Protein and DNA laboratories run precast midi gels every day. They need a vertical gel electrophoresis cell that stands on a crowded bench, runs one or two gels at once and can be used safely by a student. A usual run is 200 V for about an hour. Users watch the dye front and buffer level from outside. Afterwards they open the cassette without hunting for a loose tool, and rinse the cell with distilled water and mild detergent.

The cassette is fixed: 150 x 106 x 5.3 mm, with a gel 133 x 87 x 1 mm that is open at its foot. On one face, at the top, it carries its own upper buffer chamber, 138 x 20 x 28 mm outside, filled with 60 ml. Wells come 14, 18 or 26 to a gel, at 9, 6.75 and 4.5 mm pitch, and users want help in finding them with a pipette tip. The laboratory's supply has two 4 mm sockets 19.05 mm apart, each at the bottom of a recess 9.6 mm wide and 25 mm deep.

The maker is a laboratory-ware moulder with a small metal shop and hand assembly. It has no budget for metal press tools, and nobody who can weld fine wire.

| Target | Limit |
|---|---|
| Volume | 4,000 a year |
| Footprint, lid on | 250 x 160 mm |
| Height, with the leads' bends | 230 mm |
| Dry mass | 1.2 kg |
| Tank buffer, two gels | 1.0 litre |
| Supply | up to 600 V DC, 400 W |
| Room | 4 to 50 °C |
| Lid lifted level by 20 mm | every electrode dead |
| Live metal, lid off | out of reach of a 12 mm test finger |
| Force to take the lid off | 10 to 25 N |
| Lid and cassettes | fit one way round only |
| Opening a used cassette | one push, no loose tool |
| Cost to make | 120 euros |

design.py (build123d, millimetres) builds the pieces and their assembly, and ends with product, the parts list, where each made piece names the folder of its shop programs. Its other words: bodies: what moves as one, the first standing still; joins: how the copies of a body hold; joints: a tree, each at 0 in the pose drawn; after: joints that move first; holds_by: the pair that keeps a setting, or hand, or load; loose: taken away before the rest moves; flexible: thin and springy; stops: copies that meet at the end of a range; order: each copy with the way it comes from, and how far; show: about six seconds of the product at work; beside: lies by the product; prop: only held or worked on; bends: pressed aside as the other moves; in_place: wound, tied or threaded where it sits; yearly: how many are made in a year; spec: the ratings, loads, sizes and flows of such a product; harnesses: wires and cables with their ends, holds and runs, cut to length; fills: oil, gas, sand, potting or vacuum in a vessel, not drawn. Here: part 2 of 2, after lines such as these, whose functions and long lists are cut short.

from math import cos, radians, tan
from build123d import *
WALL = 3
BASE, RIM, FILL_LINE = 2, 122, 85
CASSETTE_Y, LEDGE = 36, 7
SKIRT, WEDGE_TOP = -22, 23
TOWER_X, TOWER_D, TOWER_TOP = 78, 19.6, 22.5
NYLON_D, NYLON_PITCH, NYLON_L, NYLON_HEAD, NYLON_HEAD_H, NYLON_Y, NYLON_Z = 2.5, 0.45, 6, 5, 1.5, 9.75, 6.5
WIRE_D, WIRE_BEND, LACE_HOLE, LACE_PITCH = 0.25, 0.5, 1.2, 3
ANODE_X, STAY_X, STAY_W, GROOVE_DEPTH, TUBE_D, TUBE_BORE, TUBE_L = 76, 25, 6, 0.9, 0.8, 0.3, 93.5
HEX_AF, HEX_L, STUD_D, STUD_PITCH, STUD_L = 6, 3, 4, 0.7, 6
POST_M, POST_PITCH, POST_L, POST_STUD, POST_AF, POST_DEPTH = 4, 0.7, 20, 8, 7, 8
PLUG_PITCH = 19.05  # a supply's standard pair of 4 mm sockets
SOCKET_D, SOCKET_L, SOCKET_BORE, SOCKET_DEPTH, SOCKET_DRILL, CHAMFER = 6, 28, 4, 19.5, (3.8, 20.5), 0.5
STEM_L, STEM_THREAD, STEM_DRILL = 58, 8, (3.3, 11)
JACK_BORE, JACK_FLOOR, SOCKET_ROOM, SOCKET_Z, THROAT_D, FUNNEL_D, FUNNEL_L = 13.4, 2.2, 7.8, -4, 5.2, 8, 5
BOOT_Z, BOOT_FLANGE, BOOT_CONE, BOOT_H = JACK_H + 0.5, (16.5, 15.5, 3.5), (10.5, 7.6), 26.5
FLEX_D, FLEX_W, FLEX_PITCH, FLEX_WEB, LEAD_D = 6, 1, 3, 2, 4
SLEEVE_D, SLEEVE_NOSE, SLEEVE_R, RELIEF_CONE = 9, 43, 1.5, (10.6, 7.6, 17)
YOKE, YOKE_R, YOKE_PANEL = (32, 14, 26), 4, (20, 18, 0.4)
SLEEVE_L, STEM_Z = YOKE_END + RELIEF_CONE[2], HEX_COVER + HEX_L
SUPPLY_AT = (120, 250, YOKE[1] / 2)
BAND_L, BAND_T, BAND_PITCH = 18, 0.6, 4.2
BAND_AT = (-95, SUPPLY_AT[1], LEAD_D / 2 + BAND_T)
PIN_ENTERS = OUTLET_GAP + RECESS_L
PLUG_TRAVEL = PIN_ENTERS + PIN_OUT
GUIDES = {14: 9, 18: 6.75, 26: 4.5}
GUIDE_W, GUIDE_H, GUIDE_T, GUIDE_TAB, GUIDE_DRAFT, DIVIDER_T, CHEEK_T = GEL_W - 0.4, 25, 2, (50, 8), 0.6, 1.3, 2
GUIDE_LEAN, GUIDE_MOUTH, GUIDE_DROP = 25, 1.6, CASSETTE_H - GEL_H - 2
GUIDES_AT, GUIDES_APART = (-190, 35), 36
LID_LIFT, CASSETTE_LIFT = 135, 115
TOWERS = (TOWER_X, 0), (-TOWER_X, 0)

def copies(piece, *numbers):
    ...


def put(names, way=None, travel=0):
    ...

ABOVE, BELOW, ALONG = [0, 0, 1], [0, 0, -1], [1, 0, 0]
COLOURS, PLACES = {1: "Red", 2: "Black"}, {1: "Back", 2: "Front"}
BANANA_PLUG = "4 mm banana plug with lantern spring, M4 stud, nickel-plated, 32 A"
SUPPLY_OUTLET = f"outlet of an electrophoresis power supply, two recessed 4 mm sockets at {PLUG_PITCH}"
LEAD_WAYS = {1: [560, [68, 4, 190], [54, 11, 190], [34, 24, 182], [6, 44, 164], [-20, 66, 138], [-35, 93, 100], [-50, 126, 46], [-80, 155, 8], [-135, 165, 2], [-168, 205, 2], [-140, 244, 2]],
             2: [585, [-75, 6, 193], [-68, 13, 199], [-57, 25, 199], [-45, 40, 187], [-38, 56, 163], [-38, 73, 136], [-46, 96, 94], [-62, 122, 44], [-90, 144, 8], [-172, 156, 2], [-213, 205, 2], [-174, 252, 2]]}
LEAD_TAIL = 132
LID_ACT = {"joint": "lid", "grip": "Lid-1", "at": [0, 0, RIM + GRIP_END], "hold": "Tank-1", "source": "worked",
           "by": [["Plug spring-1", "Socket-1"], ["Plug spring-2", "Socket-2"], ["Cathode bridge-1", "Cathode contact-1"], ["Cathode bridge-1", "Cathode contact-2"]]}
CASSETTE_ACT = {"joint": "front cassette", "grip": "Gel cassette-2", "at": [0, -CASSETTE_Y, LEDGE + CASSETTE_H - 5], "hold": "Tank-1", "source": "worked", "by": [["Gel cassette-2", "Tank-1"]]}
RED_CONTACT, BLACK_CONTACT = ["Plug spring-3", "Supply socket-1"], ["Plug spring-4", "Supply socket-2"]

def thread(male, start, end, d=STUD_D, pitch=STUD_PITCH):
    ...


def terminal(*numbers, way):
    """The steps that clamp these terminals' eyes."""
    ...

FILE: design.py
def lead(n, net):
    """A lead from socket n through its boot, the band and its sleeve to the supply plug."""
    colour, side = COLOURS[n], 1 if n == 1 else -1
    (x, _), cup, boot = TOWERS[n - 1], RIM + TOWER_TOP + SOCKET_Z + SOCKET_L, RIM + TOWER_TOP + BOOT_Z + BOOT_H - 2
    y, tail, sleeve = SUPPLY_AT[1] - side * PLUG_PITCH / 2, SUPPLY_AT[0] - STEM_Z - STEM_L, SUPPLY_AT[0] - SLEEVE_L + 2
    return {"name": f"{colour} lead", "after": f"Plug stem-{n}",
            "ends": {"jack": {"on": f"Socket-{n}", "by": "solder", "at": [x, 0, cup], "out": ABOVE},
                     "plug": {"on": f"Plug stem-{n}", "by": "solder", "at": [tail, y, SUPPLY_AT[2]], "out": [-1, 0, 0]}},
            "holds": {"boot": {"by": f"{colour} boot-1", "at": [x, 0, boot], "along": ABOVE},
                      "band": {"by": "Lead band-1", "at": [BAND_AT[0], BAND_AT[1] - side * BAND_PITCH / 2, BAND_AT[2]], "along": ALONG},
                      "sleeve": {"by": f"{colour} plug sleeve-1", "at": [sleeve, y, SUPPLY_AT[2]], "along": ALONG}},
            "runs": [["jack", boot - cup - 1, "boot", *LEAD_WAYS[n], "band", LEAD_TAIL, "sleeve", tail - sleeve - 1, "plug"]],
            "cables": [{"kind": f"1x0.75 {colour.lower()} test lead 1000 V", "d": LEAD_D, "from": "jack", "to": "plug", "cores": [[net, "1", "1", colour.lower(), 2]]}]}


product = {
    "name": "Vertical midi gel electrophoresis cell",
    "yearly": 4000,
    "pieces": {
        "Tank": {"folder": "tank", "material": "PC", "finish": "clear"},
        "Lid": {"folder": "lid", "material": "PC", "finish": "#067a1c translucent plastic"},
        "Upper carrier": {"folder": "upper_carrier", "material": "PC", "finish": "clear"},
        "Lower carrier": {"folder": "lower_carrier", "material": "PC", "finish": "clear"},
        "Anode link": {"folder": "anode_link", "material": "stainless steel 316", "finish": "stainless steel"},
        "Cathode bridge": {"folder": "cathode_bridge", "material": "phosphor bronze", "finish": "gold", "flexible": True},
        "Cathode contact": {"folder": "cathode_contact", "material": "brass C260", "finish": "gold"},
        "Plug stem": {"folder": "plug_stem", "material": "brass C360", "finish": "brass"},
        "Socket": {"folder": "socket", "material": "brass C360", "finish": "nickel"},
        "Jack body": {"folder": "jack_body", "material": "PC V0", "finish": "black plastic"},
        "Red boot": {"folder": "boot", "material": "TPE", "finish": "#e02830 plastic"},
        "Black boot": {"folder": "boot", "material": "TPE", "finish": "#26262a plastic"},
        "Red plug sleeve": {"folder": "plug_sleeve", "material": "TPE", "finish": "#e02830 plastic"},
        "Black plug sleeve": {"folder": "plug_sleeve", "material": "TPE", "finish": "#26262a plastic"},
        "Plug yoke": {"folder": "plug_yoke", "material": "TPE", "finish": "#26262a plastic"},
        **{f"Loading guide {n} wells": {"folder": f"guide_{n}", "material": "PC", "finish": "#5fcf9a plastic"} for n in GUIDES},
        **{f"{place} {pole} wire": {"bought": f"platinum wire {WIRE_D} mm, 99.95%, annealed, {length} long", "material": "platinum", "finish": "silver"}
           for place in PLACES.values() for pole, length in (("anode", 310), ("cathode", 190))},
        "Wire sleeve": {"bought": f"PTFE tube {TUBE_BORE} x {TUBE_D}, {TUBE_L} long", "material": "PTFE", "finish": "white plastic", "grams": 0.08},
        "Banana plug": {"bought": BANANA_PLUG, "material": "brass", "finish": "nickel", "grams": 2.7, "threads": [thread(True, 0, -STUD_L)]},
        "Plug spring": {"bought": BANANA_PLUG, "material": "phosphor bronze", "finish": "nickel", "grams": 0.16, "flexible": True},
        "Plug post": {"bought": "male-female hexagon standoff M4 x 20 + 8, 7 across flats, brass", "material": "brass", "finish": "nickel", "grams": 7.21,
                      "threads": [thread(True, -1.05, -POST_STUD), thread(False, POST_L, POST_L - POST_DEPTH)]},
        "Post wave washer": {"bought": "DIN137 M4", "material": "stainless steel 316", "finish": "stainless steel"},
        "Terminal screw": {"bought": "ISO7045 M3x4", "material": "stainless steel 316", "finish": "stainless steel"},
        "Terminal wave washer": {"bought": "DIN137 M3", "material": "stainless steel 316", "finish": "stainless steel"},
        "Screw": {"bought": "TAPPING 2.9x9.5", "material": "stainless steel 316", "finish": "stainless steel"},
        "Washer": {"bought": "ISO7089 M3", "material": "stainless steel 316", "finish": "stainless steel"},
        "Lead band": {"bought": "heat-shrink sleeving 9.5, 18 long", "material": "LDPE", "finish": "black plastic", "grams": 0.3},
        "Insert": {"bought": "INSERT M4x8"},
        "Foot": {"bought": "FOOT 10x2", "finish": "clear"},
        "Warning label": {"bought": "self-adhesive printed polycarbonate label 27.6 x 14.6 x 0.25", "material": "PC", "finish": "#f2c200 plastic", "grams": 0.12},
        "Jack screw": {"bought": "nylon slotted pan screw M2.5x6", "material": "PA6", "finish": "black plastic", "grams": 0.06,
                       "threads": [thread(True, 0, -NYLON_L, NYLON_D, NYLON_PITCH)]},
        "Gel cassette": {"bought": "precast midi gel cassette 150 x 106", "material": "PS", "finish": "clear", "grams": 90, "prop": True},
        "Supply outlet": {"bought": SUPPLY_OUTLET, "material": "PC", "finish": "light grey plastic", "grams": 24, "prop": True},
        "Supply socket": {"bought": SUPPLY_OUTLET, "material": "brass", "finish": "nickel", "grams": 4.3, "prop": True},
    },
    "bodies": {
        "tank": ["Tank-1"],
        "lid": ["Lid-1", "Warning label-1", "Red boot-1", "Black boot-1", "Back cathode wire-1", "Front cathode wire-1", *copies("Screw", 5, 6, 7, 8), *copies("Jack screw", 1, 2, 3, 4),
                *[copy for piece in ("Upper carrier", "Cathode contact", "Jack body", "Socket") for copy in copies(piece, 1, 2)],
                *[copy for piece in ("Washer", "Terminal wave washer", "Terminal screw") for copy in copies(piece, 3, 4)]],
        "back cassette": ["Gel cassette-1"],
        "front cassette": ["Gel cassette-2"],
        "supply plug": ["Plug yoke-1", "Red plug sleeve-1", "Black plug sleeve-1", "Lead band-1", *copies("Plug stem", 1, 2), *copies("Banana plug", 3, 4), *copies("Plug spring", 3, 4)],
    },
    "joins": [
        *[[foot, "Tank-1", "glue"] for foot in copies("Foot", 1, 2, 3, 4)],
        *[[insert, "Tank-1", "press"] for insert in copies("Insert", 1, 2)],  # knurled and heat-set
        *[[f"{place} {pole} wire-1", f"{level} carrier-{n}", "tie"] for n, place in PLACES.items() for pole, level in (("anode", "Lower"), ("cathode", "Upper"))],
        *[[f"Jack body-{n}", "Lid-1", "glue"] for n in COLOURS],  # solvent cement
        ["Warning label-1", "Lid-1", "glue"],
        # Boots and sleeves are moulded over their leads too
        *[[f"{colour} boot-1", f"Socket-{n}", "overmould"] for n, colour in COLOURS.items()],
        *[[f"{colour} plug sleeve-1", under, "overmould"] for n, colour in COLOURS.items() for under in (f"Plug stem-{n}", f"Banana plug-{n + 2}")],
        *[["Plug yoke-1", f"{colour} plug sleeve-1", "overmould"] for colour in COLOURS.values()],
    ],
    "joints": [
        {"name": "lid", "type": "slide", "on": "tank", "moves": "lid", "at": [0, 0, RIM], "axis": ABOVE, "range": [0, LID_LIFT], "loose": True, "holds_by": ["Plug spring-1", "Socket-1"]},
        *[{"name": f"{side} cassette", "type": "slide", "on": "tank", "moves": f"{side} cassette", "at": [0, y, LEDGE], "axis": ABOVE, "range": [0, CASSETTE_LIFT], "loose": True, "after": {"lid": LID_LIFT}}
          for side, y in (("back", CASSETTE_Y), ("front", -CASSETTE_Y))],
        {"name": "supply plug", "type": "slide", "on": "tank", "moves": "supply plug", "at": list(SUPPLY_AT), "axis": ALONG, "range": [0, PLUG_TRAVEL], "loose": True, "holds_by": RED_CONTACT},
    ],
    "stops": [{"joint": "lid", "at": 0, "between": ["Lid-1", "Tank-1"]},
              {"joint": "back cassette", "at": 0, "between": ["Gel cassette-1", "Tank-1"]},
              {"joint": "front cassette", "at": 0, "between": ["Gel cassette-2", "Tank-1"]},
              {"joint": "supply plug", "at": PLUG_TRAVEL, "between": ["Red plug sleeve-1", "Supply outlet-1"]}],
    "bends": [["Plug spring-1", "Socket-1"], ["Plug spring-2", "Socket-2"], ["Cathode bridge-1", "Cathode contact-1"], ["Cathode bridge-1", "Cathode contact-2"], BLACK_CONTACT],
    "beside": ["Lead band-1", "Supply outlet-1", *copies("Supply socket", 1, 2), *[f"Loading guide {n} wells-1" for n in GUIDES]],
    "fills": [{"in": "Tank-1", "of": "water", "litres": 0.8}],  # running buffer, and 60 ml more in each cassette
    "order": [
        put(["Tank-1"]),
        put(copies("Foot", 1, 2, 3, 4), BELOW, 10),
        put(copies("Insert", 1, 2), ABOVE, 30),
        put(["Anode link-1", "Cathode bridge-1"], ABOVE, 30),
        put(copies("Post wave washer", 1, 2), ABOVE, 30),
        put(copies("Plug post", 1, 2), ABOVE, 40),
        *[put([f"Banana plug-{n}", f"Plug spring-{n}"], ABOVE, 20) for n in COLOURS],
        *[step for n, place in PLACES.items() for step in (
            {"group": f"anode {n}", "steps": [put([f"Lower carrier-{n}"]), put([f"Wire sleeve-{n}"], ABOVE, 100), {"put": [f"{place} anode wire-1"], "in_place": "threaded"}]},
            put([f"@anode {n}"], ABOVE, 150))],
        put(copies("Screw", 1, 2, 3, 4), ABOVE, 50),
        *terminal(1, 2, way=ABOVE),
        put(copies("Gel cassette", 1, 2), ABOVE, 150),
        {"group": "lid", "steps": [
            put(["Lid-1"]),
            put(copies("Jack body", 1, 2), ABOVE, 20),
            put(["Warning label-1"], ABOVE, 20),
            *[step for n, place in PLACES.items() for step in (
                {"group": f"cathode {n}", "steps": [put([f"Upper carrier-{n}"]), put([f"Cathode contact-{n}"], BELOW, 25),
                                                    {"put": [f"{place} cathode wire-1"], "in_place": "threaded"}, *terminal(n + 2, way=BELOW)]},
                put([f"@cathode {n}"], BELOW, 30))],
            put(copies("Screw", 5, 6, 7, 8), BELOW, 30),
            # The leads are banded and soldered in their cups first; each moulding is then formed round them, in a mould that parts along the lead
            {"group": "leads", "steps": [
                put([*copies("Socket", 1, 2), "Lead band-1", *copies("Plug stem", 1, 2)]),
                *[put([f"Banana plug-{n + 2}", f"Plug spring-{n + 2}"], ALONG, 10) for n in COLOURS],
                {"put": [f"{colour} {piece}-1" for colour in COLOURS.values() for piece in ("boot", "plug sleeve")], "in_place": "poured"},
                put(["Plug yoke-1"], ALONG, 70)]},
            put(["@leads"], ABOVE, 30),
            put(copies("Jack screw", 1, 3), [0, 1, 0], 10),
            put(copies("Jack screw", 2, 4), [0, -1, 0], 10)]},
        put(["@lid"], ABOVE, 60),
        put([f"Loading guide {n} wells-1" for n in GUIDES], ABOVE, 20),
        put(["Supply outlet-1", *copies("Supply socket", 1, 2)], ABOVE, 20),
    ],
    "harnesses": [lead(1, "ANODE"), lead(2, "CATHODE")],
    "spec": {
        "volts": 600, "watts": 400, "range_c": [4, 50], "meets": ["water"],  # Tris buffers and mild detergent
        "wetted": ["Tank-1", *[f"{place} {pole} wire-1" for place in PLACES.values() for pole in ("anode", "cathode")], *[f"Loading guide {n} wells-1" for n in GUIDES],
                   *[copy for piece in ("Lower carrier", "Upper carrier", "Wire sleeve") for copy in copies(piece, 1, 2)]],
        "mates": [["Banana plug-3", "4 mm plug"], ["Socket-1", "4 mm socket"], ["Loading guide 14 wells-1", "pitch 9"]],
        "acts": [
            {"act": "pull the lid off its plugs", **LID_ACT, "from": 0, "to": 60, "curve": [[0, 16], [5.5, 16], [8.5, 4], [9.5, 4], [10.5, 2.2], [60, 2.2]]},
            {"act": "slide a cassette in", **CASSETTE_ACT, "from": CASSETTE_LIFT, "to": 0, "curve": [[CASSETTE_LIFT, -0.9], [90, -0.8], [0, -0.8]]},
            {"act": "hook a loading guide on a cassette", "mate": "gel cassette", "from": 0, "to": GUIDE_DROP, "grip": "Loading guide 14 wells-1",
             "at": [GUIDES_AT[0] - GUIDE_H - GUIDE_TAB[1] / 2, GUIDES_AT[1], GUIDE_T], "by": ["its weight"], "curve": [[0, -0.1], [GUIDE_DROP, -0.1]], "source": "worked"},
            {"act": "press the lid on", **LID_ACT, "from": 60, "to": 0, "curve": [[60, -2.2], [14.5, -2.2], [10, 4], [9, 0], [8.5, 0], [5.5, 14], [5, 12], [0, 12]]},
            {"act": "plug into the supply", "joint": "supply plug", "from": 0, "to": PLUG_TRAVEL, "grip": "Plug yoke-1", "at": [SUPPLY_AT[0] - SLEEVE_NOSE - YOKE[2] / 2, *SUPPLY_AT[1:]], "hold": "Supply outlet-1",
             "by": [RED_CONTACT, BLACK_CONTACT], "curve": [[0, 0], [PIN_ENTERS + 5, 0], [PIN_ENTERS + 7.5, 14], [PIN_ENTERS + 8, 12], [PLUG_TRAVEL, 12]], "source": "worked"},
            {"act": "draw a cassette out", **CASSETTE_ACT, "from": 0, "to": CASSETTE_LIFT, "curve": [[0, 1], [90, 1], [CASSETTE_LIFT, 0.9]]},
            # The lid stands on the bench for this, and the cassette is upside down
            {"act": "crack a cassette on the wedge", "mate": "gel cassette", "from": 0, "to": WEDGE_TOP - WALL, "grip": "Gel cassette-2", "at": [0, -CASSETTE_Y, LEDGE], "hold": "Lid-1",
             "by": ["the cassette's weld"], "curve": [[0, 0], [15, 0], [19, 70], [WEDGE_TOP - WALL, 20]], "source": "estimate"},
        ]},
    "show": [{"move": {"lid": LID_LIFT}, "seconds": 1.5}, {"move": {"front cassette": CASSETTE_LIFT - 5, "back cassette": CASSETTE_LIFT / 2}, "seconds": 1.5},
             {"move": {"front cassette": 0, "back cassette": 0}, "seconds": 1.5}, {"move": {"lid": 0}, "seconds": 1.5}],
}
